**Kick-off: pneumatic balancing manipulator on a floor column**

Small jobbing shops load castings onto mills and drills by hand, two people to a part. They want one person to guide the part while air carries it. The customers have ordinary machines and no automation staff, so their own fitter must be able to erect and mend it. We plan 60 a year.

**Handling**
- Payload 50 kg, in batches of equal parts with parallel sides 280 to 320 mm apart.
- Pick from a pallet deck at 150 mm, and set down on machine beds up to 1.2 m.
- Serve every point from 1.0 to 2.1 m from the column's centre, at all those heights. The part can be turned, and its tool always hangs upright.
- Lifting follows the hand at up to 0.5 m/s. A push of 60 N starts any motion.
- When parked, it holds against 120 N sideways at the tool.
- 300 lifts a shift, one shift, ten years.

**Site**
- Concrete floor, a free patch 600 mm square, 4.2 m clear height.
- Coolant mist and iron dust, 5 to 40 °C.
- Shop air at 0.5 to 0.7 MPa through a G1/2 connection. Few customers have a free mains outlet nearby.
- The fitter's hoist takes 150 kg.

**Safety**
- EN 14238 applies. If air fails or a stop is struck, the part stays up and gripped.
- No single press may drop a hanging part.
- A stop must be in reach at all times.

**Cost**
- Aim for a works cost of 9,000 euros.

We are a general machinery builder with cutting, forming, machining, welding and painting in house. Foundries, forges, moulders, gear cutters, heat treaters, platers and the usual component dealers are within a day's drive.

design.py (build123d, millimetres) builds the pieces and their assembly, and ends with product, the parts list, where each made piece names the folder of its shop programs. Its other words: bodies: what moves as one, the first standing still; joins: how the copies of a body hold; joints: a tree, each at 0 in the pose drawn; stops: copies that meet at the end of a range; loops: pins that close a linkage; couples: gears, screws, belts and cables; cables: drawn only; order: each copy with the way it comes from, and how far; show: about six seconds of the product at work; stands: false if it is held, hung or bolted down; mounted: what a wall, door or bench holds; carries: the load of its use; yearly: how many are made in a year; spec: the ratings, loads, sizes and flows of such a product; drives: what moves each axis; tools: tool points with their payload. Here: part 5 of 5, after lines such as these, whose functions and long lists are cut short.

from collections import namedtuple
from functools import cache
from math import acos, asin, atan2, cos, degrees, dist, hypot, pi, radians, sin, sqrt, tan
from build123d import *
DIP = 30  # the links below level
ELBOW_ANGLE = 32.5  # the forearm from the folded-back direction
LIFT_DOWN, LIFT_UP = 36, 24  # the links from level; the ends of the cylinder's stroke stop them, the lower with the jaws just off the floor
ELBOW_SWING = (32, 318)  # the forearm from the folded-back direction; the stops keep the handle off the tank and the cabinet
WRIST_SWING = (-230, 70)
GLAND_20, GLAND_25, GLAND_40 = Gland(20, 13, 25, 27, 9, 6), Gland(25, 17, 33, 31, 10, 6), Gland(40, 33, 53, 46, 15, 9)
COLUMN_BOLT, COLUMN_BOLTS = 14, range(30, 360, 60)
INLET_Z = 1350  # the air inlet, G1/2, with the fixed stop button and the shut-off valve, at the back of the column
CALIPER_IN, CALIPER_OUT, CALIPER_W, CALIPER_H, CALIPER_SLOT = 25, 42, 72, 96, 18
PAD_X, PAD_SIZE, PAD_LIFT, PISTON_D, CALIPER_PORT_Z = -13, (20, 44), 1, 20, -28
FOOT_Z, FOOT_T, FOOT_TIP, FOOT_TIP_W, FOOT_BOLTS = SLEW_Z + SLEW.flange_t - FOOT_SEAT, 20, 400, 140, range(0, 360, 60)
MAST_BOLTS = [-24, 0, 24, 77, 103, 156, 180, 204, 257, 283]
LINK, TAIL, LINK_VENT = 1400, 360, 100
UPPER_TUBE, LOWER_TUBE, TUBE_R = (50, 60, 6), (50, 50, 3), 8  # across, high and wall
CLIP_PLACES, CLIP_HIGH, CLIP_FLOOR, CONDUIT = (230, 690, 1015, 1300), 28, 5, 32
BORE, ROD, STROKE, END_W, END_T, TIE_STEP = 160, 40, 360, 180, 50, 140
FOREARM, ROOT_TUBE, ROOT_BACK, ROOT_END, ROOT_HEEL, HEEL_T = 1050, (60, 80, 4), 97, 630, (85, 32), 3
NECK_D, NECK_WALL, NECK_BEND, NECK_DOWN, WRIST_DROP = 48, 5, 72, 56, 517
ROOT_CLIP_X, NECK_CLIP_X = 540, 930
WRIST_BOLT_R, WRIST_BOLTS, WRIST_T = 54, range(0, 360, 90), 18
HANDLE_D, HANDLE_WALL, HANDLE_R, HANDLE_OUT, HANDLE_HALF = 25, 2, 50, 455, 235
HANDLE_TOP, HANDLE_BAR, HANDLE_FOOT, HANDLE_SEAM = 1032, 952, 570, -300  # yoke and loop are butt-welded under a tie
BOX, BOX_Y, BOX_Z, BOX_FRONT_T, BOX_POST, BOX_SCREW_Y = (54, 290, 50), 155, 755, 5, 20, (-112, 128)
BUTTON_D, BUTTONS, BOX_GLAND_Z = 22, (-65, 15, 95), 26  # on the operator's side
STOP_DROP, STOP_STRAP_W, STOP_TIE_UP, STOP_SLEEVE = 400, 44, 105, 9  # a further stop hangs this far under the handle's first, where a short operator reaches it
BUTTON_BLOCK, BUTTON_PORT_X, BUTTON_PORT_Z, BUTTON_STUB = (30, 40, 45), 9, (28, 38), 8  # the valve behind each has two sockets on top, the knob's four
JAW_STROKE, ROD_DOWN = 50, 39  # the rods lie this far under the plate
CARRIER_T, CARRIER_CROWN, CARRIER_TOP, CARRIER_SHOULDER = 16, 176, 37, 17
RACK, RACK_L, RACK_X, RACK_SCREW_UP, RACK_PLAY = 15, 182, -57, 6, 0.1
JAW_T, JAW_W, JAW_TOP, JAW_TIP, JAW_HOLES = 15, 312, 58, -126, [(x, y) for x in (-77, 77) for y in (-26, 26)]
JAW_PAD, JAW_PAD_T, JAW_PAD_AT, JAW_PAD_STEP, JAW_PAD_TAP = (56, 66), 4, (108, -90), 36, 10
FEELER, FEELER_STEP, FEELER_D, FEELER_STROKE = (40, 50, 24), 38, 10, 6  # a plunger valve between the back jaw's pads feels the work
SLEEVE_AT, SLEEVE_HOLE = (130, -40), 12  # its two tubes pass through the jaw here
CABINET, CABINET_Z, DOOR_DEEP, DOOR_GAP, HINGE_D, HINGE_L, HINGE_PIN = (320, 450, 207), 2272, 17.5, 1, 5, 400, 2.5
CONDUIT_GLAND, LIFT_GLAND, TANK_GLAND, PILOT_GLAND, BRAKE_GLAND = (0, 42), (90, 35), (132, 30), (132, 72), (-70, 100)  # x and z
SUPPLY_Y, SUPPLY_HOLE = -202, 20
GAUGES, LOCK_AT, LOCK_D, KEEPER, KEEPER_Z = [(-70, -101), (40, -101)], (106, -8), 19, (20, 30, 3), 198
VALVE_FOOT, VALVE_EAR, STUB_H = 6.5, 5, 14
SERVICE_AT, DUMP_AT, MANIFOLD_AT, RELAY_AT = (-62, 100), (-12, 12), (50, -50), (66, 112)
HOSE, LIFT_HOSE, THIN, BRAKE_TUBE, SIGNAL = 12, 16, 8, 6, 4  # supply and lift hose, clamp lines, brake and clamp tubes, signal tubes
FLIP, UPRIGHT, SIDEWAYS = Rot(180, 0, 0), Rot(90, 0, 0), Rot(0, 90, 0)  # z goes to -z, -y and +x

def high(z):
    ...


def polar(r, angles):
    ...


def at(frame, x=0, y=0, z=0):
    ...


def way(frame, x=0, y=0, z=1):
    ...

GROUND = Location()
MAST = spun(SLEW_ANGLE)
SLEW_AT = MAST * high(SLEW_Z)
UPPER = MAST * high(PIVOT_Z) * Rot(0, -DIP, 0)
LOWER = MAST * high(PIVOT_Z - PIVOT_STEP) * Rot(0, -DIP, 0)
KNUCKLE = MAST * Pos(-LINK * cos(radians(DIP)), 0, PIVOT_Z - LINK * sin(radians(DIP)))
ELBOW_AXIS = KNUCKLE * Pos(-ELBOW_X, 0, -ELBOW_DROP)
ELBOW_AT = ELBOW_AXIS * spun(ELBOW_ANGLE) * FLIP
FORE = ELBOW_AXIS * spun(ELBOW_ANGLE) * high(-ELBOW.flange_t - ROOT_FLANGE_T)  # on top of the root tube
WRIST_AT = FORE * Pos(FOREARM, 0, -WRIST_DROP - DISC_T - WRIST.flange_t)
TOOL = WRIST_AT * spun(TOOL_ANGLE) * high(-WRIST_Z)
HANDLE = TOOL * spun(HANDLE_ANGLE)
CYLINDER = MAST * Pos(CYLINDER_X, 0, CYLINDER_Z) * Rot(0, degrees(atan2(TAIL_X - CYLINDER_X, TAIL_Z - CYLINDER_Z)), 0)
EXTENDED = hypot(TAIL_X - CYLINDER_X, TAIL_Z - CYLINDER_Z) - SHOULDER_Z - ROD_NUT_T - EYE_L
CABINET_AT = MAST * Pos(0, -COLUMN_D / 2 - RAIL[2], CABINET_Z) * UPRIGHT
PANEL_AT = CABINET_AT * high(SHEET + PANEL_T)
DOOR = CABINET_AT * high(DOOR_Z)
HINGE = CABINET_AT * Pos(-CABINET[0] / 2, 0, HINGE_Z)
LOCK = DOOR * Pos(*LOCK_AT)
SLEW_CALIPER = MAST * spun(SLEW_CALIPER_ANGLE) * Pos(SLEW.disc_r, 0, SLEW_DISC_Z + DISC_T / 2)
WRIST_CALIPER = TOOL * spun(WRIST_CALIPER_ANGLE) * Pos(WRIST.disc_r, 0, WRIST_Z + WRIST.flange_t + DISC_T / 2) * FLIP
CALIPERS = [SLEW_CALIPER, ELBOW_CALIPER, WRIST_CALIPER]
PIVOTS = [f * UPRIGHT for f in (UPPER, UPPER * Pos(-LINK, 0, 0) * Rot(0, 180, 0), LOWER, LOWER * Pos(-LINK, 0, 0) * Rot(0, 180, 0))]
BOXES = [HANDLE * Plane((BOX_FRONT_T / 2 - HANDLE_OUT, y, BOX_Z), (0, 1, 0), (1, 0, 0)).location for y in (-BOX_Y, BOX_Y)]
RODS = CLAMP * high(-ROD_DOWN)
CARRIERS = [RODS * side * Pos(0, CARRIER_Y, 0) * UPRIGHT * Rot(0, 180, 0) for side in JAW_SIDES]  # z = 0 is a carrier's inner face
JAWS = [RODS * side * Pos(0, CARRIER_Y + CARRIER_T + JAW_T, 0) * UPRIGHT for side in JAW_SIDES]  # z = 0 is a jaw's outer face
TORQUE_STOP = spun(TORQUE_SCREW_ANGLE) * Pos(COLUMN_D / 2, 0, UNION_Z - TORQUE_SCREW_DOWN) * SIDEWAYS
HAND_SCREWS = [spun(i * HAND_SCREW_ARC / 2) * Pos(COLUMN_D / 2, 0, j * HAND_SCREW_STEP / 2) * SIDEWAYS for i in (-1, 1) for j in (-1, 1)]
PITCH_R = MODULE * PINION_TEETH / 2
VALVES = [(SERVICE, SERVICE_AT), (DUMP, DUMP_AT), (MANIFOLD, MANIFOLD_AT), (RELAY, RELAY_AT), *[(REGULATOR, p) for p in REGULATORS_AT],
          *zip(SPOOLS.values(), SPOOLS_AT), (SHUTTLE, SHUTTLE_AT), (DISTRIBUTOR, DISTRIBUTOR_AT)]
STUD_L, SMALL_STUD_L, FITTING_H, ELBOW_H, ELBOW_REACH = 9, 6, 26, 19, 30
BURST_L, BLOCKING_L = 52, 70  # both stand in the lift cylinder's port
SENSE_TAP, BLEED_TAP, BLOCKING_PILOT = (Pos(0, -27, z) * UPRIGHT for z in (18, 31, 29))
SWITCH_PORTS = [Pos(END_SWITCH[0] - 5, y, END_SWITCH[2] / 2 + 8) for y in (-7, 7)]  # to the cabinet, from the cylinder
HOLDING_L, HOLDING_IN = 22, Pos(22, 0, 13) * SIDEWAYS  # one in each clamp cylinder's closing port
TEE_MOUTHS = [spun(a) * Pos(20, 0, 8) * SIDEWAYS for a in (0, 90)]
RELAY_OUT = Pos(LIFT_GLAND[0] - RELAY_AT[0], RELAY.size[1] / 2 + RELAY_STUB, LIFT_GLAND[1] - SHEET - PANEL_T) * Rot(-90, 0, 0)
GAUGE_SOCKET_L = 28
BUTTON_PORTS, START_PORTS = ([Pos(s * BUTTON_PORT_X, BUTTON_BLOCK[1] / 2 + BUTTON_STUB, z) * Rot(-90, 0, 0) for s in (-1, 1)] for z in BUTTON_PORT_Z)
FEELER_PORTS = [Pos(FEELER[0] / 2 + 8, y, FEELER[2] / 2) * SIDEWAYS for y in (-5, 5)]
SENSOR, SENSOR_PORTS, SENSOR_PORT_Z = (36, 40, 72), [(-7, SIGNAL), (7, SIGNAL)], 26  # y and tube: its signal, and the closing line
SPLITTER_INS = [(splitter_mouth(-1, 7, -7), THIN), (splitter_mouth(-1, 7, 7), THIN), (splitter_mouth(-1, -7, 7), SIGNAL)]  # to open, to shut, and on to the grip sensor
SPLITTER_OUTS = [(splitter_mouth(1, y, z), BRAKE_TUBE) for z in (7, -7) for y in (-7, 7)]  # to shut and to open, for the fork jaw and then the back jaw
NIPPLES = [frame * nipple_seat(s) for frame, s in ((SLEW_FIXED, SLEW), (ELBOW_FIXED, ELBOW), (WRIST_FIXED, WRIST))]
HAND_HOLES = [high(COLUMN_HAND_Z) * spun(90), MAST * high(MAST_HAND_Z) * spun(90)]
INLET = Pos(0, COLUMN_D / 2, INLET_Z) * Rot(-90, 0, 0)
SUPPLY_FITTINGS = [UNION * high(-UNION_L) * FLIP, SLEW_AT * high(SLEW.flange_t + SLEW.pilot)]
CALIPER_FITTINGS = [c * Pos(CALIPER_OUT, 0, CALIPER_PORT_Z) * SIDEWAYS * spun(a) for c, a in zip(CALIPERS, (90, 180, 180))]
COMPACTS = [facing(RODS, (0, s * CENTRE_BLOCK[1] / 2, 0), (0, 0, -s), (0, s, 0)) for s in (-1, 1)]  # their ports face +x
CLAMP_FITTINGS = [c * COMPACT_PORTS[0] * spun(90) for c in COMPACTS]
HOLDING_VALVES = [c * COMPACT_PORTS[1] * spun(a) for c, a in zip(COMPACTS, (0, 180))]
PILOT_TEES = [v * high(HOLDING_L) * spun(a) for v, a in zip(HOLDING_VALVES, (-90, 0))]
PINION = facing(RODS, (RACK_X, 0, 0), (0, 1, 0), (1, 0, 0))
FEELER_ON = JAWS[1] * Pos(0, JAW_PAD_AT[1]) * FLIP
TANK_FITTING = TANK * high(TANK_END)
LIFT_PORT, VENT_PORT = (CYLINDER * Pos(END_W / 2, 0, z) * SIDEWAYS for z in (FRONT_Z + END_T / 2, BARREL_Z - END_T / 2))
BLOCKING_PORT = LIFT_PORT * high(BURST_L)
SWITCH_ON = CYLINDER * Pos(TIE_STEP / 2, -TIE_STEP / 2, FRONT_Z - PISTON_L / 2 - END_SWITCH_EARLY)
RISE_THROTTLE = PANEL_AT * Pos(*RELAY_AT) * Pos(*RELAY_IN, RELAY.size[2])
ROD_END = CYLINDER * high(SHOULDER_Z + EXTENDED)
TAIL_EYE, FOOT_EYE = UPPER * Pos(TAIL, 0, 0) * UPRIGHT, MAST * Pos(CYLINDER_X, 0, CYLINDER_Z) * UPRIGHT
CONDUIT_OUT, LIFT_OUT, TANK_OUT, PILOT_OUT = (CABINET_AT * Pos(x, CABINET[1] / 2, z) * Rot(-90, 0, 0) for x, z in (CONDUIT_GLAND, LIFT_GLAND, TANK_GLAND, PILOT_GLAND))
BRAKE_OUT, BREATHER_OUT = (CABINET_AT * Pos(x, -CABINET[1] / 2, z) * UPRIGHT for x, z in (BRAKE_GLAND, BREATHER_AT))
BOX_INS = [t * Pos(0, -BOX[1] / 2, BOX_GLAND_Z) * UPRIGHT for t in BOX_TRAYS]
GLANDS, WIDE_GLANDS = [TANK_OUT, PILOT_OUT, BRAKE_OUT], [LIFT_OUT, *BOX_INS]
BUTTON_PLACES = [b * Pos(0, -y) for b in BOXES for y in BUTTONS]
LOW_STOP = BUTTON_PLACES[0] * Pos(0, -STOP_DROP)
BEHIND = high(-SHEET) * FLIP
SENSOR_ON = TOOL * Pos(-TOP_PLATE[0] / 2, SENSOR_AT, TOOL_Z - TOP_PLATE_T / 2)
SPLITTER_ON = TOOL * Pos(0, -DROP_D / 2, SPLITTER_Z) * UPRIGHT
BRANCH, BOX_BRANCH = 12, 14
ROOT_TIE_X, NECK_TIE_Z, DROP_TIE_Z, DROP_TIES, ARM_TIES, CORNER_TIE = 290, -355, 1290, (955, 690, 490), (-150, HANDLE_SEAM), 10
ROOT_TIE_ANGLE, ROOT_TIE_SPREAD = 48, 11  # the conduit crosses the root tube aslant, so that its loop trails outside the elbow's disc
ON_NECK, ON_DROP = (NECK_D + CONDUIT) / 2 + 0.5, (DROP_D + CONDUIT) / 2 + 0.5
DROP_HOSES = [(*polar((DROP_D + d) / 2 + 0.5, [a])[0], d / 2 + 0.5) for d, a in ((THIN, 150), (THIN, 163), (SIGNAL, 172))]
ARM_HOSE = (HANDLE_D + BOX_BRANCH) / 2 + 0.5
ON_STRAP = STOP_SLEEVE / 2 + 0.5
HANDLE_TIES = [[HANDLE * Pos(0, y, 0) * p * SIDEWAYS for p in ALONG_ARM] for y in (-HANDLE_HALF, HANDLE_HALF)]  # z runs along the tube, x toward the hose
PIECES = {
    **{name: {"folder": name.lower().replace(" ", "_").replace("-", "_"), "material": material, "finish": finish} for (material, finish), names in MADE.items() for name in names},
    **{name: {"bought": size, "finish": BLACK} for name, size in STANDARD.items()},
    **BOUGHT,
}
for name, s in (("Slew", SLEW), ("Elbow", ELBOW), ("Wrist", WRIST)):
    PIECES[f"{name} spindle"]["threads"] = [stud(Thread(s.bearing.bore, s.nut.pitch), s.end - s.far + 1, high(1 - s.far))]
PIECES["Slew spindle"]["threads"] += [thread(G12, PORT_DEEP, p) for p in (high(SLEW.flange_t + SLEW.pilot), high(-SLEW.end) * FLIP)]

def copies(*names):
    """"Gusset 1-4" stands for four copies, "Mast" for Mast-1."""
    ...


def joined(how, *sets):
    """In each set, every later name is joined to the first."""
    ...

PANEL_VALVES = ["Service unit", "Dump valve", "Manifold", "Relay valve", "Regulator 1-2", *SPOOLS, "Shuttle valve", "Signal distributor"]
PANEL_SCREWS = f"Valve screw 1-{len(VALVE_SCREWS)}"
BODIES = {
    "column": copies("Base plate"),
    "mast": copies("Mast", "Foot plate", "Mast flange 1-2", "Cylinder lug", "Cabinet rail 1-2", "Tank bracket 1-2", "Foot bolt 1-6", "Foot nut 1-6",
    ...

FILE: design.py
JOINS = [
    # MAG welds on the frame, TIG on the handle, spot welds on the hinge. The corners of cabinet, door and button boxes are TIG-welded
    # too, but drawn open, and no bead is drawn
    *joined("weld", ("Base plate", "Column", "Gusset 1-4"), ("Column", "Gusset 1-4", "Column flange 1"), ("Slew housing", "Column flange 2", "Disc ring"),
            ("Foot plate", "Mast", "Cylinder lug"), ("Mast", "Mast flange 1", "Cabinet rail 1-2", "Tank bracket 1-2"), ("Mast flange 2", "Head cheek 1-2"), ("Head roof", "Head cheek 1-2"),
            ("Upper tube", "Link boss 1-2", "Tail plate 1-2"), ("Link boss 1", "Tail plate 1-2"), ("Lower tube", "Link boss 3-4"),
            ("Elbow housing", "Elbow floor", "Elbow deck", "Nose plate"), ("Elbow floor", "Elbow cheek 1-2", "Elbow post"), ("Elbow deck", "Elbow cheek 1-2"),
            ("Root tube", "Root flange", "Root cap", "Heel plate", "End plate", "Root gusset"), ("Forearm tube", "End plate", "Forearm rib", "Forearm flange"), ("End plate", "Forearm rib", "Root gusset"),
            ("Wrist housing", "Drop flange 1", "Wrist bracket"), ("Wrist bracket", "Wrist post"), ("Drop tube", "Drop flange 2", "Tool flange"),
            ("Handle loop", "Handle bar", "Box front 1-2", "Handle yoke", "Stop strap"), ("Handle yoke", "Collar half 1"), ("Handle bar", "Box front 1-2"), ("Cabinet", "Keeper", "Hinge leaf"), ("Door", "Door leaf")),
    # Cups and outer rings sit on ISO fits against shoulders; the tail pin is knurled, and the buffers are stretched over their posts
    *joined("press", *[(f"{s} housing", f"{s} cup 1-2", f"{s} seal") for s in ("Slew", "Elbow", "Wrist")],
            *[(f"Link boss {k}", f"Pivot outer ring {2 * k - 1}-{2 * k}") for k in (1, 2, 3, 4)],
            ("Tail plate 1", "Tail pin"), ("Hinge leaf", "Hinge pin"), ("Elbow post", "Elbow buffer"), ("Wrist post", "Wrist buffer")),
    *joined("snap", ("Foot pin", "Foot circlip"), ("Tail pin", "Tail circlip"), ("Cabinet", "Grommet"), ("Mast", "Hose bush")),
    *joined("glue", *[(f"Pad plate {k}", f"Jaw pad {k}") for k in (1, 2, 3, 4)]),
    *joined("tie", ("Root tube", "Root tie"), ("Forearm tube", "Neck tie"), ("Drop tube", "Conduit tie", "Drop tie 1-3"), ("Stop strap", "Stop tie"), ("Handle yoke", "Handle tie 1-2", "Handle tie 4-5"), ("Handle loop", "Handle tie 3", "Handle tie 6")),
]

# ================================================================ joints
Z, ACROSS = [0, 0, 1], way(MAST, 0, 1, 0)
ELBOW_RANGE = [end - ELBOW_ANGLE for end in ELBOW_SWING]


def joint(name, kind, on, moves, frame, axis, span=None, **more):
    return {"name": name, "type": kind, "on": on, "moves": moves, "at": at(frame), "axis": axis, **({"range": span} if span else {}), **more}


# The operator turns slew, elbow and wrist; a caliper locks each on demand
JOINTS = [
    joint("slew", "hinge", "column", "mast", SLEW_AT, Z, holds_by="hand"),
    joint("lift", "hinge", "mast", "upper link", UPPER, ACROSS, [DIP - LIFT_DOWN, DIP + LIFT_UP]),
    joint("lower pivot", "hinge", "mast", "lower link", LOWER, ACROSS),
    joint("knuckle", "hinge", "upper link", "elbow bracket", KNUCKLE, ACROSS),
    joint("cylinder foot", "hinge", "mast", "cylinder", CYLINDER, ACROSS),
    joint("stroke", "slide", "cylinder", "rod", ROD_END, way(CYLINDER), [-EXTENDED, STROKE - EXTENDED]),
    joint("elbow", "hinge", "elbow bracket", "forearm", ELBOW_AXIS, Z, ELBOW_RANGE, holds_by="hand"),
    joint("wrist", "hinge", "forearm", "tool", WRIST_AT, Z, list(WRIST_SWING), holds_by="hand"),
    *[joint(name, "slide", "tool", name, frame, way(frame), [0, JAW_STROKE]) for name, frame in zip(("fork jaw", "back jaw"), JAWS)],
    joint("pinion", "hinge", "tool", "pinion", PINION, way(PINION, z=-1)),
    joint("feeler", "slide", "back jaw", "feeler", FEELER_ON, way(FEELER_ON), [0, FEELER_STROKE], holds_by="load"),
    *[joint(f"{name} brake", "slide", on, f"{name} pad", c * Pos(PAD_X, 0, CALIPER_SLOT), way(c, z=-1), [0, PAD_LIFT])
      for name, on, c in zip(("slew", "elbow", "wrist"), ("mast", "elbow bracket", "tool"), CALIPERS)],
    joint("door", "hinge", "mast", "door", HINGE, way(HINGE, 0, -1, 0), [0, 180], after={"lock": 90}, holds_by="hand"),
    joint("lock", "hinge", "door", "lock", LOCK, way(LOCK), [0, 90], holds_by=["Lock plug-1", "Lock body-1"]),
]
STOPS = [{"joint": name, "at": value, "between": copies(*pair)} for name, value, pair in (
    *[("elbow", end, ("Elbow dog", "Elbow buffer")) for end in ELBOW_RANGE],
    *[("wrist", end, ("Wrist buffer", f"Stop screw {k}")) for k, end in enumerate(WRIST_SWING, 1)])]
COUPLES = [{"follows": "pinion", "drive": "fork jaw", "ratio": degrees(1 / PITCH_R), "between": copies("Pinion", "Rack 1")},
           {"follows": "back jaw", "drive": "pinion", "ratio": radians(PITCH_R), "between": copies("Rack 2", "Pinion")}]
SUPPLY, PAYLOAD = 0.5, 50  # MPa, kg; 0.23 MPa balances the empty arm, and 0.33 the payload
LIFT_TORQUE = SUPPLY * pi / 4 * (BORE**2 - ROD**2) * TAIL / 1000  # N m with the links level
# The cylinder bears the weight while the operator sets the pace; it acts on the lift through the tail
DRIVES = [
    {"joint": "lift", "by": copies("Cylinder body", "Cylinder rod"), "rated": round(LIFT_TORQUE * cos(radians(LIFT_DOWN)), -2) - 100, "peak": round(LIFT_TORQUE), "speed": 20},
    *[{"joint": name, "by": copies(f"Clamp cylinder {k}", f"Clamp rod {k}"), "rated": 1400, "peak": 1400, "speed": 50} for k, name in ((1, "fork jaw"), (2, "back jaw"))],
    *[{"joint": f"{name} brake", "by": copies(f"Caliper {k}", f"Caliper piston {k}"), "rated": 3000, "peak": 3000, "speed": 5} for k, name in ((1, "slew"), (2, "elbow"), (3, "wrist"))],
]


# ================================================================ hoses
BLUE = "blue plastic"


def port(body, frame, z=0, sign=1):
    """A point on a frame's z axis, where the hose runs along it."""
    return [(body, at(frame, z=z), way(frame, z=sign))]


def via(body, frame, *points):
    """Points (x, y, z), or (x, y, z, direction), in a frame."""
    return [(body, at(frame, *p[:3]), way(frame, *p[3]) if p[3:] else None) for p in points]


def hose(d, *parts, finish="#1f1f21 rubber"):
    """Where no direction is given, the hose follows the circle through the point and its neighbours."""
    points, through = [p for part in parts for p in part], []
    for k, (body, here, heading) in enumerate(points):
        if heading is None:
            before, after = Vector(here) - Vector(points[k - 1][1]), Vector(points[k + 1][1]) - Vector(here)
            heading = before.normalized() * after.length + after.normalized() * before.length
        through.append([body, here, list(Vector(heading).normalized())])
    return {"d": d, "finish": finish, "through": through}


def socket(valve, place, k):
    x, y, _ = valve.ports[k]
    return PANEL_AT * Pos(place[0] + x, place[1] + y, valve.size[2] + STUB_H)


def jumper(d, a, b):
    """A loop of tube between two sockets that face the door; from the lower one it first rises straight."""
    step = (b.position - a.position).dot(Vector(way(PANEL_AT)))
    start, end = a * high(max(step, 0)), b * high(max(-step, 0))
    top = (start.position + end.position) / 2 + Vector(way(PANEL_AT, z=max(min((end.position - start.position).length / 2, 75), 3 * d)))
    return hose(d, port("mast", a) * (step > 1), port("mast", start), [("mast", list(top), None)], port("mast", end, 0, -1), port("mast", b, 0, -1) * (step < -1), finish=BLUE)


def to_gland(d, start, mouth, x, z):
    """Rises from its socket to z, and runs up over the valves at x."""
    here = (CABINET_AT.inverse() * start).position
    rise = z - here.Z
    over = via("mast", CABINET_AT, (x, 125, z, FAR)) if here.Y < SERVICE_AT[1] else []
    return hose(d, port("mast", start), via("mast", start, (0, rise, rise, FAR)), over, port("mast", mouth), finish=BLUE)


def elbow_mouth(body, fitting):
    return port(body, fitting * Pos(ELBOW_REACH, 0, ELBOW_H) * SIDEWAYS, 0, -1)


def through_gland(body, frame, g, sign=1):
    return (port(body, frame, -g.stub, sign) + port(body, frame, g.high, sign))[::sign]


IN, OUT, NEAR, FAR, DOWNWARD, UPWARD = (-1, 0, 0), (1, 0, 0), (0, -1, 0), (0, 1, 0), (0, 0, -1), (0, 0, 1)
FILTERED, DUMPER, FEED, BOOSTER, NO_LOAD, LOAD, BRAKE, START, TWO_HAND, GRIP, DWELL, SENSE, INTERLOCK, LOWERING, PILOT, LATCH, SELECTOR, EITHER, GRIPPED = (
    [socket(valve, place, k) for k in range(len(valve.ports))] for valve, place in VALVES)
CORES = [(GRIPPED[0], SIGNAL), (FEED[7], SIGNAL), (INTERLOCK[3], SIGNAL), (GRIP[2], THIN), (TWO_HAND[1], SIGNAL), (START[1], SIGNAL), (BRAKE[0], SIGNAL),
         (BRAKE[3], BRAKE_TUBE), (START[0], SIGNAL), (TWO_HAND[2], SIGNAL), (GRIP[3], THIN), (FILTERED[3], SIGNAL)]  # the tubes in the conduit
SIGNALS = [(START[2], DUMPER[2]), (TWO_HAND[0], EITHER[0]), (GRIPPED[1], EITHER[1]), (EITHER[2], GRIP[0]),
           (GRIPPED[2], SELECTOR[3]), (GRIPPED[3], LATCH[3]), (GRIPPED[4], LATCH[1]), (FEED[6], LATCH[0]), (LATCH[2], PILOT[0]),
           (INTERLOCK[4], PILOT[2]), (INTERLOCK[2], LOWERING[1]), (SENSE[1], INTERLOCK[0]), (INTERLOCK[1], SENSE[2]), (SENSE[3], DWELL[0]),
           (DWELL[1], GRIP[4]), (DWELL[2], LATCH[4]), (DWELL[3], SELECTOR[4])]  # from socket to socket on the panel
LIFT_LINES = [(SENSE[0], SIGNAL, SWITCH_ON * SWITCH_PORTS[0]), (LOWERING[0], BRAKE_TUBE, LIFT_PORT * BLEED_TAP), (PILOT[1], SIGNAL, BLOCKING_PORT * BLOCKING_PILOT)]
LIFT_FORK = (0, -102, 24, (0, 2, 1))  # their sleeve ends here
ON_LINK = UPPER_TUBE[1] / 2 + CLIP_HIGH
FORK_Z = 1100  # the conduit ends here, and its tubes go on in sleeves
FORK = [(*polar(ON_DROP, [190])[0], z, DOWNWARD) for z in (DROP_TIE_Z, FORK_Z)]
FEELER_SLEEVE, SLEEVE_START, SLEEVE_END = 9, (-55, -103, 378, OUT), (62, 0, 24, (-3, 1, -1))
STOP_FORK = (0, 78, ON_STRAP, NEAR)  # the lower stop's sleeve ends here


def to_box(side, k):
    start = [(-84, -56, 1035), (-86, -162, 1012)] if side < 0 else [(-86, 25, 1033), (-84, 140, 1018)]
    return hose(BOX_BRANCH, via("tool", TOOL, FORK[1]), via("tool", HANDLE, *start), *[via("tool", tie, (ARM_HOSE, 0, 0, (0, -side * inward, -1))) for tie, inward in zip(HANDLE_TIES[k], (0, 0, 0.5))],
                via("tool", HANDLE, (-439, side * 198, 997)), through_gland("tool", BOX_INS[k], GLAND_25, -1))


def to_button(k, n, side, start=False):
    """Passes the box's spacer, and runs beside the buttons above its own."""
    x, rise = polar(5.3, [22.5 + 45 * (start - n)])[0]
    z, level = BOX[2] - BOX_GLAND_Z + rise, (BUTTON_PORT_Z[start], 26, 16)[n]
    past = [(side * 20, y, level, NEAR) for y in (-BUTTONS[0] + BUTTON_BLOCK[1] / 2, -BUTTONS[n - 1] - BUTTON_BLOCK[1] / 2)] if n else []
    return hose(SIGNAL, via("tool", BOXES[k], (side * x, BOX[1] / 2 - GLAND_25.stub, z, NEAR), (side * (12 if n else 7), -BOX_SCREW_Y[0], (z + level) / 2), *past),
                port("tool", BUTTON_PLACES[3 * k + n] * (START_PORTS if start else BUTTON_PORTS)[side > 0], 0, -1), finish=BLUE)


def down_the_tube(k, *end):
    x, y, r = DROP_HOSES[k]
    return hose(2 * r - 1, via("tool", TOOL, FORK[1], (-78, 14 - 12 * k, HANDLE_TOP), *[(x, y, z, DOWNWARD) for z in DROP_TIES]), *end)


def splitter_in(k, sign=-1):
    return port("tool", SPLITTER_ON * SPLITTER_INS[k][0], 0, sign)


def sensor_port(k, heading):
    return via("tool", SENSOR_ON, (8, SENSOR_PORTS[k][0], SENSOR_PORT_Z, heading))


def to_cylinder(k, mouth, *points):
    """Over the clamp's plate, and straight down through its slot."""
    return hose(BRAKE_TUBE, port("tool", SPLITTER_ON * SPLITTER_OUTS[k][0]), via("tool", TOOL, *points), port("tool", mouth, 38, -1), port("tool", mouth, 0, -1))


# There is no electric supply. Air at 0.5 to 0.7 MPa runs from the coupling through the non-return valve, the shut-off valve, the column's stop valve, the rotary joint and
# the spindle to the filter regulator, and on through a one-way throttle, with the tank as a store, and the dump valve to the manifold.
# Reserve: if the shop's air fails, the tank works the machine down to 4 bar, so that a load can be set down. Behind the vented shut-off valve it empties through the throttle in 35 s.
# Buttons, from the top: stop, clamp and release in one box; the knob (brakes free, brakes on, start), clamp and release in the other. A further stop hangs under the first box, in series with
# the stop above it, and a third stays on the column.
# Stop: the dump valve's pilot comes from ahead of the throttle, through both of the handle's stop buttons and the self-holding start valve. When any stop is struck, or the pressure falls
# under 4 bar, the start valve drops and the manifold is vented: springs put the three brakes on, the blocking valve traps the lift's air, and the holding valves keep the jaws shut.
# Start: resetting a stop moves nothing. The knob must be turned through "brakes on" to "start", which takes its air from behind the handle's stop buttons; the grip valve then stands in its centre.
# Brakes: the knob pilots the brake valve, whose air frees all three calipers.
# Lift: the no-load and load regulators, each with a gauge, feed the selector, which pilots the relay; the relay fills and vents the cylinder's rod side.
# The throttle in the relay's inlet holds the rise to 0.5 m/s, and the overspeed valve on the idle side shuts at 0.55 m/s. If the lift hose fails, the hose-burst valve shuts.
# Gripping: the jaws close only while both clamp buttons are held. The grip signal comes once the grip sensor finds 4 bar behind the meter-in flow controls and the work presses
# the part valve; the two are in series. Through the distributor it takes over the grip valve by the shuttle valve, sets the selector to load, and sets the load latch.
# Selector and latch stay set until the work is let go. While the latch is set, the grip signal itself holds the blocking valve open: a lost signal or lost work traps the lift's air.
# Letting go takes both release buttons, which are in series. Their signal shuts the blocking valve through the pilot valve, so that the interlock reads the pressure
# that the hanging weight itself makes in the cylinder. While that is high, the interlock opens the lowering valve, and the load sinks at 0.1 m/s. Once it has stayed within 0.01 MPa
# of no load for 1.5 s, the dwell timer opens the grip valve, and resets selector and latch. The opening line frees the holding valves.
# The sense valve bars the release while the sense line is under 1.5 bar: when its tube is off, or when the end switch vents it because the piston, not the ground, would bear the load.
# The conduit hangs in free loops round elbow and wrist, with slack for their whole swing; they stay off the discs, and at most brush the calipers, whose fittings are of metal.
# It carries the buttons' supply, the stop's feed, seven signals, both clamp lines and the brake line. They and their Y pieces aren't drawn inside it
CABLES = [
    hose(HOSE, port("column", INLET, -22, -1), via("column", GROUND, (0, 0, INLET_Z + 60, UPWARD)), port("column", SUPPLY_FITTINGS[0], FITTING_H, -1)),
    hose(HOSE, port("mast", SUPPLY_FITTINGS[1], FITTING_H),
         via("mast", CABINET_AT, (0, SUPPLY_Y, -32, UPWARD), (0, SUPPLY_Y, 10, UPWARD), (-54, -199, 66), (-125, -165, 70), (-141, -60, 100), (-135, 52, 143)), port("mast", FILTERED[0], 0, -1)),
    hose(HOSE, port("mast", FILTERED[2]), via("mast", CABINET_AT, (22, 110, 140), (95, 116, 115), (131, 155, 52)), through_gland("mast", TANK_OUT, GLAND_20),
         via("mast", MAST, (140, -75, 2580), (150, 80, 2565), (105, 205, 2550)), elbow_mouth("mast", TANK_FITTING)),
    *[jumper(HOSE, a, b) for a, b in ((FILTERED[1], DUMPER[0]), (DUMPER[1], FEED[0]), (FEED[5], RISE_THROTTLE * high(FITTING_H)))],
    hose(LIFT_HOSE, port("mast", PANEL_AT * Pos(*RELAY_AT) * RELAY_OUT), through_gland("mast", LIFT_OUT, GLAND_25),
         via("mast", MAST, (101, -145, 2595), (140, -160, 2659), (215, -177, 2709), (314, -197, 2732), (426, -205, 2720), (541, -179, 2668), (615, -115, 2612), (608, -32, 2578)),
         port("cylinder", BLOCKING_PORT, BLOCKING_L, -1)),
    *[to_gland(d, s, PILOT_OUT * Pos(*polar(3, [120 * k])[0], -GLAND_20.stub), PILOT_GLAND[0], 130 + 8 * k) for k, (s, d, _) in enumerate(LIFT_LINES)],

    hose(BRANCH, through_gland("mast", PILOT_OUT, GLAND_20), via("mast", MAST, (177, -168, 2578), (300, -150, 2578)), via("cylinder", LIFT_PORT, LIFT_FORK)),
    *[hose(d, via("cylinder", LIFT_PORT, LIFT_FORK), port("cylinder", tap, 0, -1)) for _, d, tap in LIFT_LINES],
    hose(SIGNAL, port("cylinder", LIFT_PORT * SENSE_TAP), port("cylinder", SWITCH_ON * SWITCH_PORTS[1], 0, -1)),
    *[jumper(BRAKE_TUBE, a, b) for a, b in ((FEED[3], NO_LOAD[0]), (FEED[4], LOAD[0]), (NO_LOAD[1], SELECTOR[0]), (LOAD[1], SELECTOR[1]), (SELECTOR[2], BOOSTER[0]), (FEED[2], BRAKE[1]))],
    jumper(THIN, FEED[1], GRIP[1]),
    *[jumper(SIGNAL, a, b) for a, b in SIGNALS],
    *[hose(SIGNAL, port("mast", r[2]), via("mast", CABINET_AT, (x + 20, y - 45, 140), (-90, y - 70, 150), (-110, y + 10, 140), (x - 30, y + 35, 145)), port("door", DOOR * Pos(x, y) * BEHIND, GAUGE_SOCKET_L, -1), finish=BLUE)
      for r, (x, y) in zip((NO_LOAD, LOAD), GAUGES)],
    *[to_gland(d, s, CONDUIT_OUT * Pos(x, -y, -GLAND_40.stub), x, 120 + y) for (s, d), (x, y) in zip(CORES, polar(12, [360 * k / len(CORES) for k in range(len(CORES))]))],
    hose(BRAKE_TUBE, port("mast", BRAKE[2]), via("mast", CABINET_AT, (-88, -176, 92)), port("mast", BRAKE_OUT, -GLAND_20.stub), finish=BLUE),
    hose(BRANCH, through_gland("mast", BRAKE_OUT, GLAND_20), via("mast", MAST, (-45, -202, 1976), (27, -208, 1947), (72, -228, 1895), (60, -255, 1832)), elbow_mouth("mast", CALIPER_FITTINGS[0])),
    hose(CONDUIT, through_gland("mast", CONDUIT_OUT, GLAND_40),
         via("mast", MAST, (-24, -143, 2655), (-58, -164, 2739), (-84, -234, 2806), (-150, -366, 2827), (-293, -347, 2768), (-377, -268, 2764)),
         via("upper link", MAST, (-429, -183, 2816), (-441, -116, 2910), (-416, -60, 3009), (-315, 5, 3105), (-200, 48, 3128), (-135, 62, 3080), (-150, 30, 3005)),
         via("upper link", UPPER, *[(-x, 0, ON_LINK, IN) for x in CLIP_PLACES]),
         via("elbow bracket", KNUCKLE, (-34, 67, 59), (-39, 112, 48), (23, 225, 37), (133, 321, 21), (308, 268, 0), (304, 140, -65), (235, 22, -96), (174, -96, -174), (53, -67, -264), (31, 29, -273)),
         via("forearm", FORE, (ROOT_TIE_X, 0, CONDUIT / 2 + 0.5, (*polar(1, [ROOT_TIE_ANGLE])[0], 0)), (392, 42, 24, OUT), (ROOT_CLIP_X, 0, CLIP_HIGH, OUT),
             (NECK_CLIP_X, 0, NECK_D / 2 - NECK_DOWN + CLIP_HIGH, OUT), (1068, 0, -36), (1128, 0, -140), (1118, 0, -255), (FOREARM + ON_NECK, 0, NECK_TIE_Z, DOWNWARD)),
         via("tool", TOOL, (-38, 70, 1598), (-150, 109, 1569), (-228, 48, 1520), (-183, -32, 1445), (-96, -24, 1372), *FORK)),
    hose(BRANCH, via("upper link", UPPER, (-CLIP_PLACES[2] - 20, -16, ON_LINK, (-1, -1, -0.4))), via("upper link", KNUCKLE, (285, -63, 168), (237, -60, 78), (135, -52, -2)),
         via("elbow bracket", KNUCKLE, (45, -42, -62), (-90, -35, -66), (-215, -15, -76), (-312, 0, -110), (-374, 0, -168)), elbow_mouth("elbow bracket", CALIPER_FITTINGS[1])),
    hose(BRANCH, via("tool", TOOL, (-78, -8, 1350, (-0.5, 0.7, 0.5)), (-130, 80, 1415)), elbow_mouth("tool", CALIPER_FITTINGS[2])),
    to_box(-1, 0),
    to_box(1, 1),
    hose(STOP_SLEEVE, via("tool", LOW_STOP, (-4, 530, 21, (0.3, -0.3, 1)), (6, 512, 48), (12, 480, 56, NEAR), (12, 190, 56, NEAR), (0, STOP_TIE_UP, ON_STRAP, NEAR), STOP_FORK)),
    *[hose(SIGNAL, via("tool", LOW_STOP, STOP_FORK), port("tool", LOW_STOP * mouth, 0, -1)) for mouth in BUTTON_PORTS],
    *[to_button(k, n, side) for k in (0, 1) for n in range(len(BUTTONS)) for side in (-1, 1)],
    *[to_button(1, 0, side, True) for side in (-1, 1)],
    down_the_tube(0, via("tool", TOOL, (-56, 13, 447), (-63, -12, 431)), splitter_in(0)),
    down_the_tube(1, via("tool", TOOL, (-67, 13, 445), (-87, -29, 429)), splitter_in(1)),
    down_the_tube(2, via("tool", TOOL, (-50, -8, 440), (-88, -52, 404), (-86, -92, 386), SLEEVE_START)),
    hose(SIGNAL, splitter_in(2, 1), via("tool", TOOL, (-72, -72, 396)), sensor_port(1, IN)),
    hose(SIGNAL, sensor_port(0, OUT), via("tool", TOOL, SLEEVE_START)),
    hose(FEELER_SLEEVE, via("tool", TOOL, SLEEVE_START, (80, -103, 378, OUT), (150, -70, 362), (172, 0, 318), (150, 75, 275)),
         via("back jaw", JAWS[1], (*SLEEVE_AT, JAW_T + CARRIER_T + 10, DOWNWARD), (*SLEEVE_AT, 0, DOWNWARD), (112, -59, -34)), via("back jaw", FEELER_ON, SLEEVE_END)),
    *[hose(SIGNAL, via("back jaw", FEELER_ON, SLEEVE_END), port("back jaw", FEELER_ON * mouth, 0, -1)) for mouth in FEELER_PORTS],
    to_cylinder(0, HOLDING_VALVES[0] * HOLDING_IN, (56, -80, 413), (52, -115, 395)),
    to_cylinder(1, PILOT_TEES[0] * TEE_MOUTHS[1], (68, -78, 426), (69, -115, 400)),
    to_cylinder(2, HOLDING_VALVES[1] * HOLDING_IN, (60, -12, 414), (54, 55, 406)),
    to_cylinder(3, PILOT_TEES[1] * TEE_MOUTHS[0], (74, -8, 427), (70, 55, 412)),
    *[hose(BRAKE_TUBE, port("tool", tee * mouth), elbow_mouth("tool", fitting)) for tee, mouth, fitting in zip(PILOT_TEES, TEE_MOUTHS, CLAMP_FITTINGS)],
]


# ================================================================ order of assembly
def put(names, frame=None, heading=(0, 0, 1), travel=60, **more):
    names = [names] if isinstance(names, str) else names
    step = {"put": names if names[0][0] == "@" else copies(*names), **more}
    return step if frame is None else {**step, "from": way(frame, *heading), "travel": travel}


def down(names, travel=60):
    return put(names, GROUND, UPWARD, travel)


def up(names, travel=60):
    return put(names, GROUND, DOWNWARD, travel)


def led(names, frame, *moves, **more):
    """Along several straight moves, given from its place outward."""
    return put(names, path=[way(frame, *move) for move in moves], **more)


def in_a_ring(name, frame, angles, rise):
    """Bolts or nuts round a tube: each comes in from the side, and then along its axis."""
    return [led(f"{name} {k}", frame, (0, 0, rise), (*polar(250, [a + 40])[0], 0)) for k, a in enumerate(angles, 1)]


def built(name, steps, frame, heading, travel):
    """Built aside, and then put on."""
    return [{"group": name, "steps": steps}, put("@" + name, frame, heading, travel)]


def swivel(name, k, frame, spindle_in):
    """Both cups are pressed home first; cones and spacer slide on, and the lock nut clamps them."""
    return [put(f"Grease nipple {k}", NIPPLES[k - 1], UPWARD, 15), put(f"{name} cup 1", frame, UPWARD, 50), put(f"{name} cup 2", frame, DOWNWARD, 80),
            put(f"{name} cone 1", frame, UPWARD, 50), put(f"{name} seal", frame, UPWARD, 20), *spindle_in, put(f"{name} spacer", frame, DOWNWARD, 200),
            put(f"{name} cone 2", frame, DOWNWARD, 80), put(f"{name} tab washer", frame, DOWNWARD, 60), put(f"{name} lock nut", frame, DOWNWARD, 60)]


def bearings_in(k):
    return [put([f"Pivot outer ring {2 * k - 1}", f"Pivot inner ring {2 * k - 1}"], MAST, FAR, 30), put(f"Pivot spacer {k}", MAST, NEAR, 110), put([f"Pivot outer ring {2 * k}", f"Pivot inner ring {2 * k}"], MAST, NEAR, 30)]


def fixed_caps(*pivots):
    return [step for k in pivots for step in (put(f"Fixed cap {k}", MAST, FAR, 30), put(f"Fixed cap screw {3 * k - 2}-{3 * k}", MAST, FAR, 20))]


def pinned(k):
    return [put(f"Pivot pin {k}", MAST, NEAR, 160), put(f"Cap screw {2 * k - 1}", MAST, FAR, 30), put(f"Pivot cap {k}", MAST, NEAR, 30), put(f"Cap screw {2 * k}", MAST, NEAR, 30)]


def caliper_on(k, screws):
    place = CALIPERS[k - 1]
    return [put([f"Caliper {k}", f"Caliper piston {k}"], place, OUT, 90), put(f"Caliper shim {k}", place, OUT), put(screws, place, UPWARD, 75 if k == 1 else 35), put(f"Caliper fitting {k}", place, OUT, 15)]


def cover_on(k):
    place = HAND_HOLES[k - 1]
    return [put(f"Hand-hole cover {k}", place, OUT, 40), *[put(f"Hand-hole screw {4 * k - 3 + n}", place * s, UPWARD, 40) for n, s in enumerate(HAND_SCREWS)]]


def gland_in(name, nut, frame):
    return [put(name, frame, UPWARD, 20), put(nut, frame, DOWNWARD, 16)]


def button_box(k):
    steps = [put(f"Button box {k}"), put(f"Wide gland {k + 1}", BOX_INS[k - 1], UPWARD, 20), led(f"Wide gland nut {k + 1}", HANDLE, (0, 0, -16), (-60, 0, 0))]
    return [{"group": f"button box {k}", "steps": steps}, led(f"@button box {k}", HANDLE, (BOX[2] + 5, 0, 0), (0, 0, -200))]


def carrier_on(k):
    frame = CARRIERS[k - 1]
    steps = [put(f"Carrier plate {k}"), put(f"Rack {k}", frame, DOWNWARD, 20), put(f"Rack screw {k}", frame, UPWARD, 30)]
    return [*built(f"carrier {k}", steps, frame, UPWARD, RACK_L + 20), put([f"Arm screw {4 * k - 3}-{4 * k}", f"Rod screw {k}"], frame, UPWARD, 35)]


def jaw_on(k, name):
    frame = JAWS[k - 1]
    steps = [put(name), *[put(f"{piece} {2 * k - 1}-{2 * k}", frame, UPWARD, 20) for piece in ("Pad plate", "Jaw pad")], put(f"Pad screw {4 * k - 3}-{4 * k}", frame, UPWARD, 20)]
    return [*built(name.lower(), steps, frame, DOWNWARD, 40), put(f"Jaw screw {4 * k - 3}-{4 * k}", frame, DOWNWARD, 35)]


SLEW_UNIT = [
    put("Slew housing"), up("Column flange 2", 40), down("Disc ring", 70), down("Slew disc"), down("Disc screw 1-6", 30), *swivel("Slew", 1, SLEW_AT, [down("Slew spindle", 240)]),
    up("Slew cover"), up("Cover screw 1-4", 15), up("Rotary joint extension", 50), up(["Rotary joint rotor", "Rotary joint body"], 20), up("Supply fitting 1", 15), down("Supply fitting 2", 15)]
MAST_UNIT = [
    put("Foot plate"), down("Mast"), down("Cylinder lug"), down("Mast flange 1"), put("Cabinet rail 1-2", MAST, NEAR), put("Tank bracket 1-2", MAST, FAR), put("Hose bush", MAST, NEAR, 15)]
HEAD_UNIT = [put("Mast flange 2"), down("Head cheek 1-2"), down("Head roof", 30)]
UPPER_UNIT = [
    put("Upper tube"), put("Link boss 1", UPPER, OUT), put("Link boss 2", UPPER, IN), put("Tail plate 1", UPPER, NEAR), put("Tail plate 2", UPPER, FAR), *bearings_in(1), *bearings_in(2),
    put("Conduit clip 1-4", UPPER), put("Clip screw 1-4", UPPER)]
LOWER_UNIT = [put("Lower tube"), put("Link boss 3", LOWER, OUT), put("Link boss 4", LOWER, IN), *bearings_in(3), *bearings_in(4)]
ELBOW_SPINDLE_UNIT = [put("Elbow spindle"), down("Elbow disc", 150), down("Elbow disc screw 1-4", 25), down("Elbow dog", 20), down("Dog screw 1-2", 40), up("Elbow stud 1-8", 30)]
ELBOW_UNIT = [
    put("Elbow housing"), up("Elbow floor", 40), up("Elbow post", 20), put("Nose plate", MAST, IN), down("Elbow deck", 30), put("Elbow cheek 1", MAST, NEAR), put("Elbow cheek 2", MAST, FAR),
    up("Elbow buffer", 20), *swivel("Elbow", 2, ELBOW_AT, built("elbow spindle", ELBOW_SPINDLE_UNIT, GROUND, DOWNWARD, 150)), down("Elbow lid", 20), down("Lid screw 1-4", 20), *fixed_caps(2, 4)]
CYLINDER_UNIT = [
    put(["Cylinder body", "Cylinder barrel", "Cylinder rod"]), put("Rod nut", CYLINDER, UPWARD, 80), put("Rod eye", CYLINDER), put(["Hose-burst valve", "Overspeed valve"], CYLINDER, OUT, 20),
    put(["Blocking valve", "Silencer"], CYLINDER, OUT, 20), put("End switch", SWITCH_ON, OUT, 30), put("End switch screw", SWITCH_ON, NEAR, 15)]
FOREARM_UNIT = [
    put("Root tube"), put("Root cap", FORE, IN, 20), up("Heel plate", 40), put("End plate", FORE, OUT, 20), up("Root gusset", 40), down("Root flange", 30), put("Forearm tube", FORE, OUT, 30),
    put("Forearm rib", FORE, NEAR, 40), up("Forearm flange", 30), down("Conduit clip 5-6"), down("Clip screw 5-6")]
WRIST_UNIT = [
    put("Wrist housing"), up("Drop flange 1", 30), put("Wrist bracket", WRIST_CALIPER, OUT, 30), down("Wrist post", 25), down("Wrist buffer", 20),
    *swivel("Wrist", 3, WRIST_AT, [down("Wrist spindle", 110)]), down("Wrist disc", 20), up("Stop screw 1-2", 25), down("Stop nut 1-2", 20)]
DROP_UNIT = [put("Drop tube"), down("Drop flange 2", 30), up("Tool flange", 30)]
HANDLE_UNIT = [
    put("Handle loop"), led("Handle bar", HANDLE, (0, 14, 0), (-40, 0, 0), turn={"at": at(HANDLE, -HANDLE_OUT, HANDLE_D / 2 - HANDLE_HALF, HANDLE_BAR - HANDLE_D / 2), "axis": way(HANDLE, *IN), "angle": 25}),
    put("Box front 1-2", HANDLE, IN, 30), up("Stop strap", 30), put("Handle yoke", HANDLE, OUT, 30), put("Collar half 1", HANDLE, OUT, 30),
    put(["Button valve 1-6", "Knob valve"], HANDLE, OUT, 30), put(["Stop head", "Stop head 3", "Brake knob", "Button head 1-4"], HANDLE, IN, 30),
    put("Box spacer 1-4", HANDLE, OUT), *button_box(1), *button_box(2), put("Box screw 1-4", HANDLE, OUT)]
CLAMP_DRIVE_UNIT = [
    put("Centre block"), *[step for k, c in enumerate(COMPACTS, 1) for step in (put([f"Clamp cylinder {k}", f"Clamp rod {k}"], c, UPWARD, 30), put(f"Cylinder screw {4 * k - 3}-{4 * k}", c, UPWARD, 115))],
    put(["Clamp fitting 1-2", "Holding valve 1-2"], TOOL, OUT, 20), put("Pilot tee 1-2", TOOL, OUT, 20)]
CLAMP_UNIT_STEPS = [
    put("Clamp plate"), *built("clamp drive", CLAMP_DRIVE_UNIT, GROUND, DOWNWARD, 40), down("Clamp screw 1-2", 40),
    up(["Guide rail 1", "Carriage 2-3"]), up(["Guide rail 2", "Carriage 1", "Carriage 4"]), down("Rail screw 1-10", 30), up("Slide arm 1-4"), up("Carriage screw 1-16"), *carrier_on(1), *carrier_on(2),
    put("Pinion", TOOL, IN, 100), put("Pinion screw", TOOL, IN, 100), put(["Grip sensor", "Grip sensor knob"], TOOL, IN, 30), put("Sensor screw 1-2", TOOL, IN, 50),
    put("Notched guard", TOOL, IN), put("Guard screw 1-2", TOOL, IN, 20), put("Clamp guard", TOOL, OUT), put("Guard screw 3-4", TOOL, OUT, 20),
    *jaw_on(1, "Fork jaw"), *jaw_on(2, "Back jaw"), put(["Part valve", "Part plunger"], FEELER_ON, UPWARD, 40), put("Part valve screw 1-2", FEELER_ON, UPWARD, 40)]
PANEL_UNIT = [put("Valve panel"), put(PANEL_VALVES, PANEL_AT), put(PANEL_SCREWS, PANEL_AT, UPWARD, 100), put("Rise throttle", PANEL_AT, UPWARD, 30)]
DOOR_UNIT = [
    put("Door"), put("Door leaf", DOOR, DOWNWARD, 30), put(["Gauge 1", "Gauge dial 1"], DOOR, UPWARD, 20), put(["Gauge 2", "Gauge dial 2"], DOOR, UPWARD, 20),
    put("Gauge socket 1-2", DOOR, DOWNWARD, 20), put(["Lock body", "Lock plug"], DOOR, UPWARD, 40), put("Lock nut", DOOR, DOWNWARD, 35)]
CABINET_UNIT = [
    put("Cabinet"), put("Keeper", DOOR, UPWARD, 20), put("Hinge leaf", DOOR, UPWARD, 20), put("Grommet", DOOR, DOWNWARD, 10), {"group": "valve panel", "steps": PANEL_UNIT}, led("@valve panel", DOOR, (-9, 0, 0), (0, 0, 220)),
    *gland_in("Conduit gland", "Conduit gland nut", CONDUIT_OUT), *gland_in("Wide gland 1", "Wide gland nut 1", LIFT_OUT), *gland_in("Breather", "Wide gland nut 4", BREATHER_OUT),
    *[step for k, frame in enumerate(GLANDS, 1) for step in gland_in(f"Gland {k}", f"Gland nut {k}", frame)]]
DOOR_ON = [{"group": "door", "steps": [*DOOR_UNIT, put("Lock cam", DOOR, DOWNWARD, 15), put("Cam screw", DOOR, DOWNWARD, 15)]}, led("@door", DOOR, (-15, 0, 0), (0, 0, 60)),
           down("Hinge pin", HINGE_L + 30)]
ORDER = [
    put("Base plate"), down("Column"), down("Gusset 1-4", 360), down("Column flange 1"), down("Anchor 1-8", 80), down("Anchor washer 1-8"), down("Anchor nut 1-8"),
    *[put(name, INLET, UPWARD, 30) for name in ("Air inlet", "Stop valve", "Stop head 2")], *[up(name, 30) for name in ("Shut-off valve", "Non-return valve", "Coupling plug")],
    *built("slew unit", SLEW_UNIT, GROUND, UPWARD, 170), put("Rotary joint screw", TORQUE_STOP, UPWARD, 70), *in_a_ring("Column bolt", GROUND, COLUMN_BOLTS, 70), *in_a_ring("Column nut", GROUND, COLUMN_BOLTS, -30),
    *built("mast", MAST_UNIT, GROUND, UPWARD, 60), *in_a_ring("Foot bolt", MAST, FOOT_BOLTS, 70), *in_a_ring("Foot nut", MAST, FOOT_BOLTS, -22),
    *cover_on(1), *cover_on(2), put("Caliper block", SLEW_CALIPER, OUT), *caliper_on(1, "Block screw 1-2"),
    *built("head", HEAD_UNIT, GROUND, UPWARD, 30), down("Head bolt 1-10", 75), *in_a_ring("Head nut", MAST, MAST_BOLTS, -35), *fixed_caps(1, 3),
    *built("lower link", LOWER_UNIT, LOWER, IN, 200), *pinned(3), *built("upper link", UPPER_UNIT, UPPER, IN, 600), *pinned(1),
    *built("elbow bracket", ELBOW_UNIT, MAST, IN, 130), *pinned(2), *pinned(4),
    *built("cylinder", CYLINDER_UNIT, MAST, OUT, 200), put("Foot pin", MAST, NEAR, 190), put("Foot circlip", MAST, FAR, 15), put("Set screw", MAST, OUT, 30),
    put("Eye spacer 1-2", UPPER, OUT, 80), put("Tail pin", MAST, NEAR, 90), put("Tail circlip", MAST, FAR, 15),
    *built("forearm", FOREARM_UNIT, GROUND, DOWNWARD, 60), up("Elbow nut 1-8", 40), *caliper_on(2, "Caliper screw 1-2"),
    *built("wrist", WRIST_UNIT, GROUND, DOWNWARD, 40), *in_a_ring("Wrist screw", WRIST_AT, WRIST_BOLTS, 55), *caliper_on(3, "Caliper screw 3-4"),
    *built("drop tube", DROP_UNIT, GROUND, DOWNWARD, 30), *in_a_ring("Drop bolt", TOOL, WRIST_BOLTS, -60), *in_a_ring("Drop nut", TOOL, WRIST_BOLTS, 17),
    *built("handle", HANDLE_UNIT, HANDLE, IN, 60), put("Collar half 2", HANDLE, OUT), put("Collar bolt 1-4", HANDLE, OUT, 45),
    led("Collar nut 1-2", HANDLE, (-15, 0, 0), (0, -250, 0)), led("Collar nut 3-4", HANDLE, (-15, 0, 0), (0, 250, 0)),
    *built("clamp", CLAMP_UNIT_STEPS, GROUND, DOWNWARD, 60), *in_a_ring("Tool screw", TOOL, WRIST_BOLTS, 100), put("Flow splitter", SPLITTER_ON, UPWARD, 30), put("Splitter screw 1-2", SPLITTER_ON, UPWARD, 40),
    *built("tank", [put("Tank"), down("Tank fitting", 15), up("Drain nipple", 15), up("Drain cock", 15), put("Relief valve", MAST, OUT, 15)], MAST, FAR, 80),
    led("Tank washer 1-2", MAST, (0, 0, 10), (-200, 0, 0)), down("Tank screw 1-2", 35), put("Tank shim", MAST, IN, 200),
    led("Tank washer 3-4", MAST, (0, 0, -10), (-200, 0, 0)), led("Tank screw 3-4", MAST, (0, 0, -35), (-200, 0, 0)),
    *built("cabinet", CABINET_UNIT, MAST, NEAR, 40), put("Cabinet screw 1-4", DOOR, UPWARD, 220), *DOOR_ON,
    put(["Root tie", "Neck tie", "Conduit tie", "Drop tie 1-3", "Handle tie 1-6", "Stop tie"], in_place="tied"),
]

BRAKES = ("slew brake", "elbow brake", "wrist brake")
TOOL_POINT = at(RODS, z=JAW_PAD_AT[1])
product = {
    "name": "Column-mounted pneumatic balancing manipulator",
    "yearly": 60,
    "pieces": PIECES,
    "bodies": BODIES,
    "joins": JOINS,
    "joints": JOINTS,
    "stops": STOPS,
    "couples": COUPLES,
    "loops": [{"between": ["lower link", "elbow bracket"], "at": at(PIVOTS[3]), "axis": ACROSS}, {"between": ["rod", "upper link"], "at": at(TAIL_EYE), "axis": ACROSS}],
    "drives": DRIVES,
    "tools": [{"on": "Clamp plate-1", "at": TOOL_POINT, "payload_kg": PAYLOAD}],
    "carries": [{"on": ["Clamp plate-1"], "newtons": round(PAYLOAD * 9.81)}],
    "cables": CABLES,
    "order": ORDER,
    "show": [
        {"move": {"fork jaw": JAW_STROKE}, "seconds": 0.5},
        {"move": {"lift": 40}, "seconds": 1.1},
        {"move": {"elbow": 150, "slew": -60, "wrist": -90}, "seconds": 1.7},
        {"move": {"lift": 15}, "seconds": 0.8},
        {"move": {"fork jaw": 0, **dict.fromkeys(BRAKES, PAD_LIFT)}, "seconds": 0.5},
        {"move": dict.fromkeys(BRAKES, 0), "seconds": 0.1},
        {"move": {"lift": 30, "elbow": 40, "slew": 0, "wrist": 0}, "seconds": 1.3},
        {"move": {"lift": 0, "elbow": 0}, "seconds": 0.8},
    ],
    "stands": False,
    "mounted": copies("Base plate", "Anchor 1-8"),
    "spec": {"grams": 350000, "loads": [{"in": "Tank-1", "bar": 7}], "mates": [["Column-1", "G1/2"]],
             "flows": [{"of": "air", "bar": 7, "in": at(SUPPLY_FITTINGS[0], z=FITTING_H - 2), "out": at(SUPPLY_FITTINGS[1], z=FITTING_H - 2), "bore": 7}]},
}
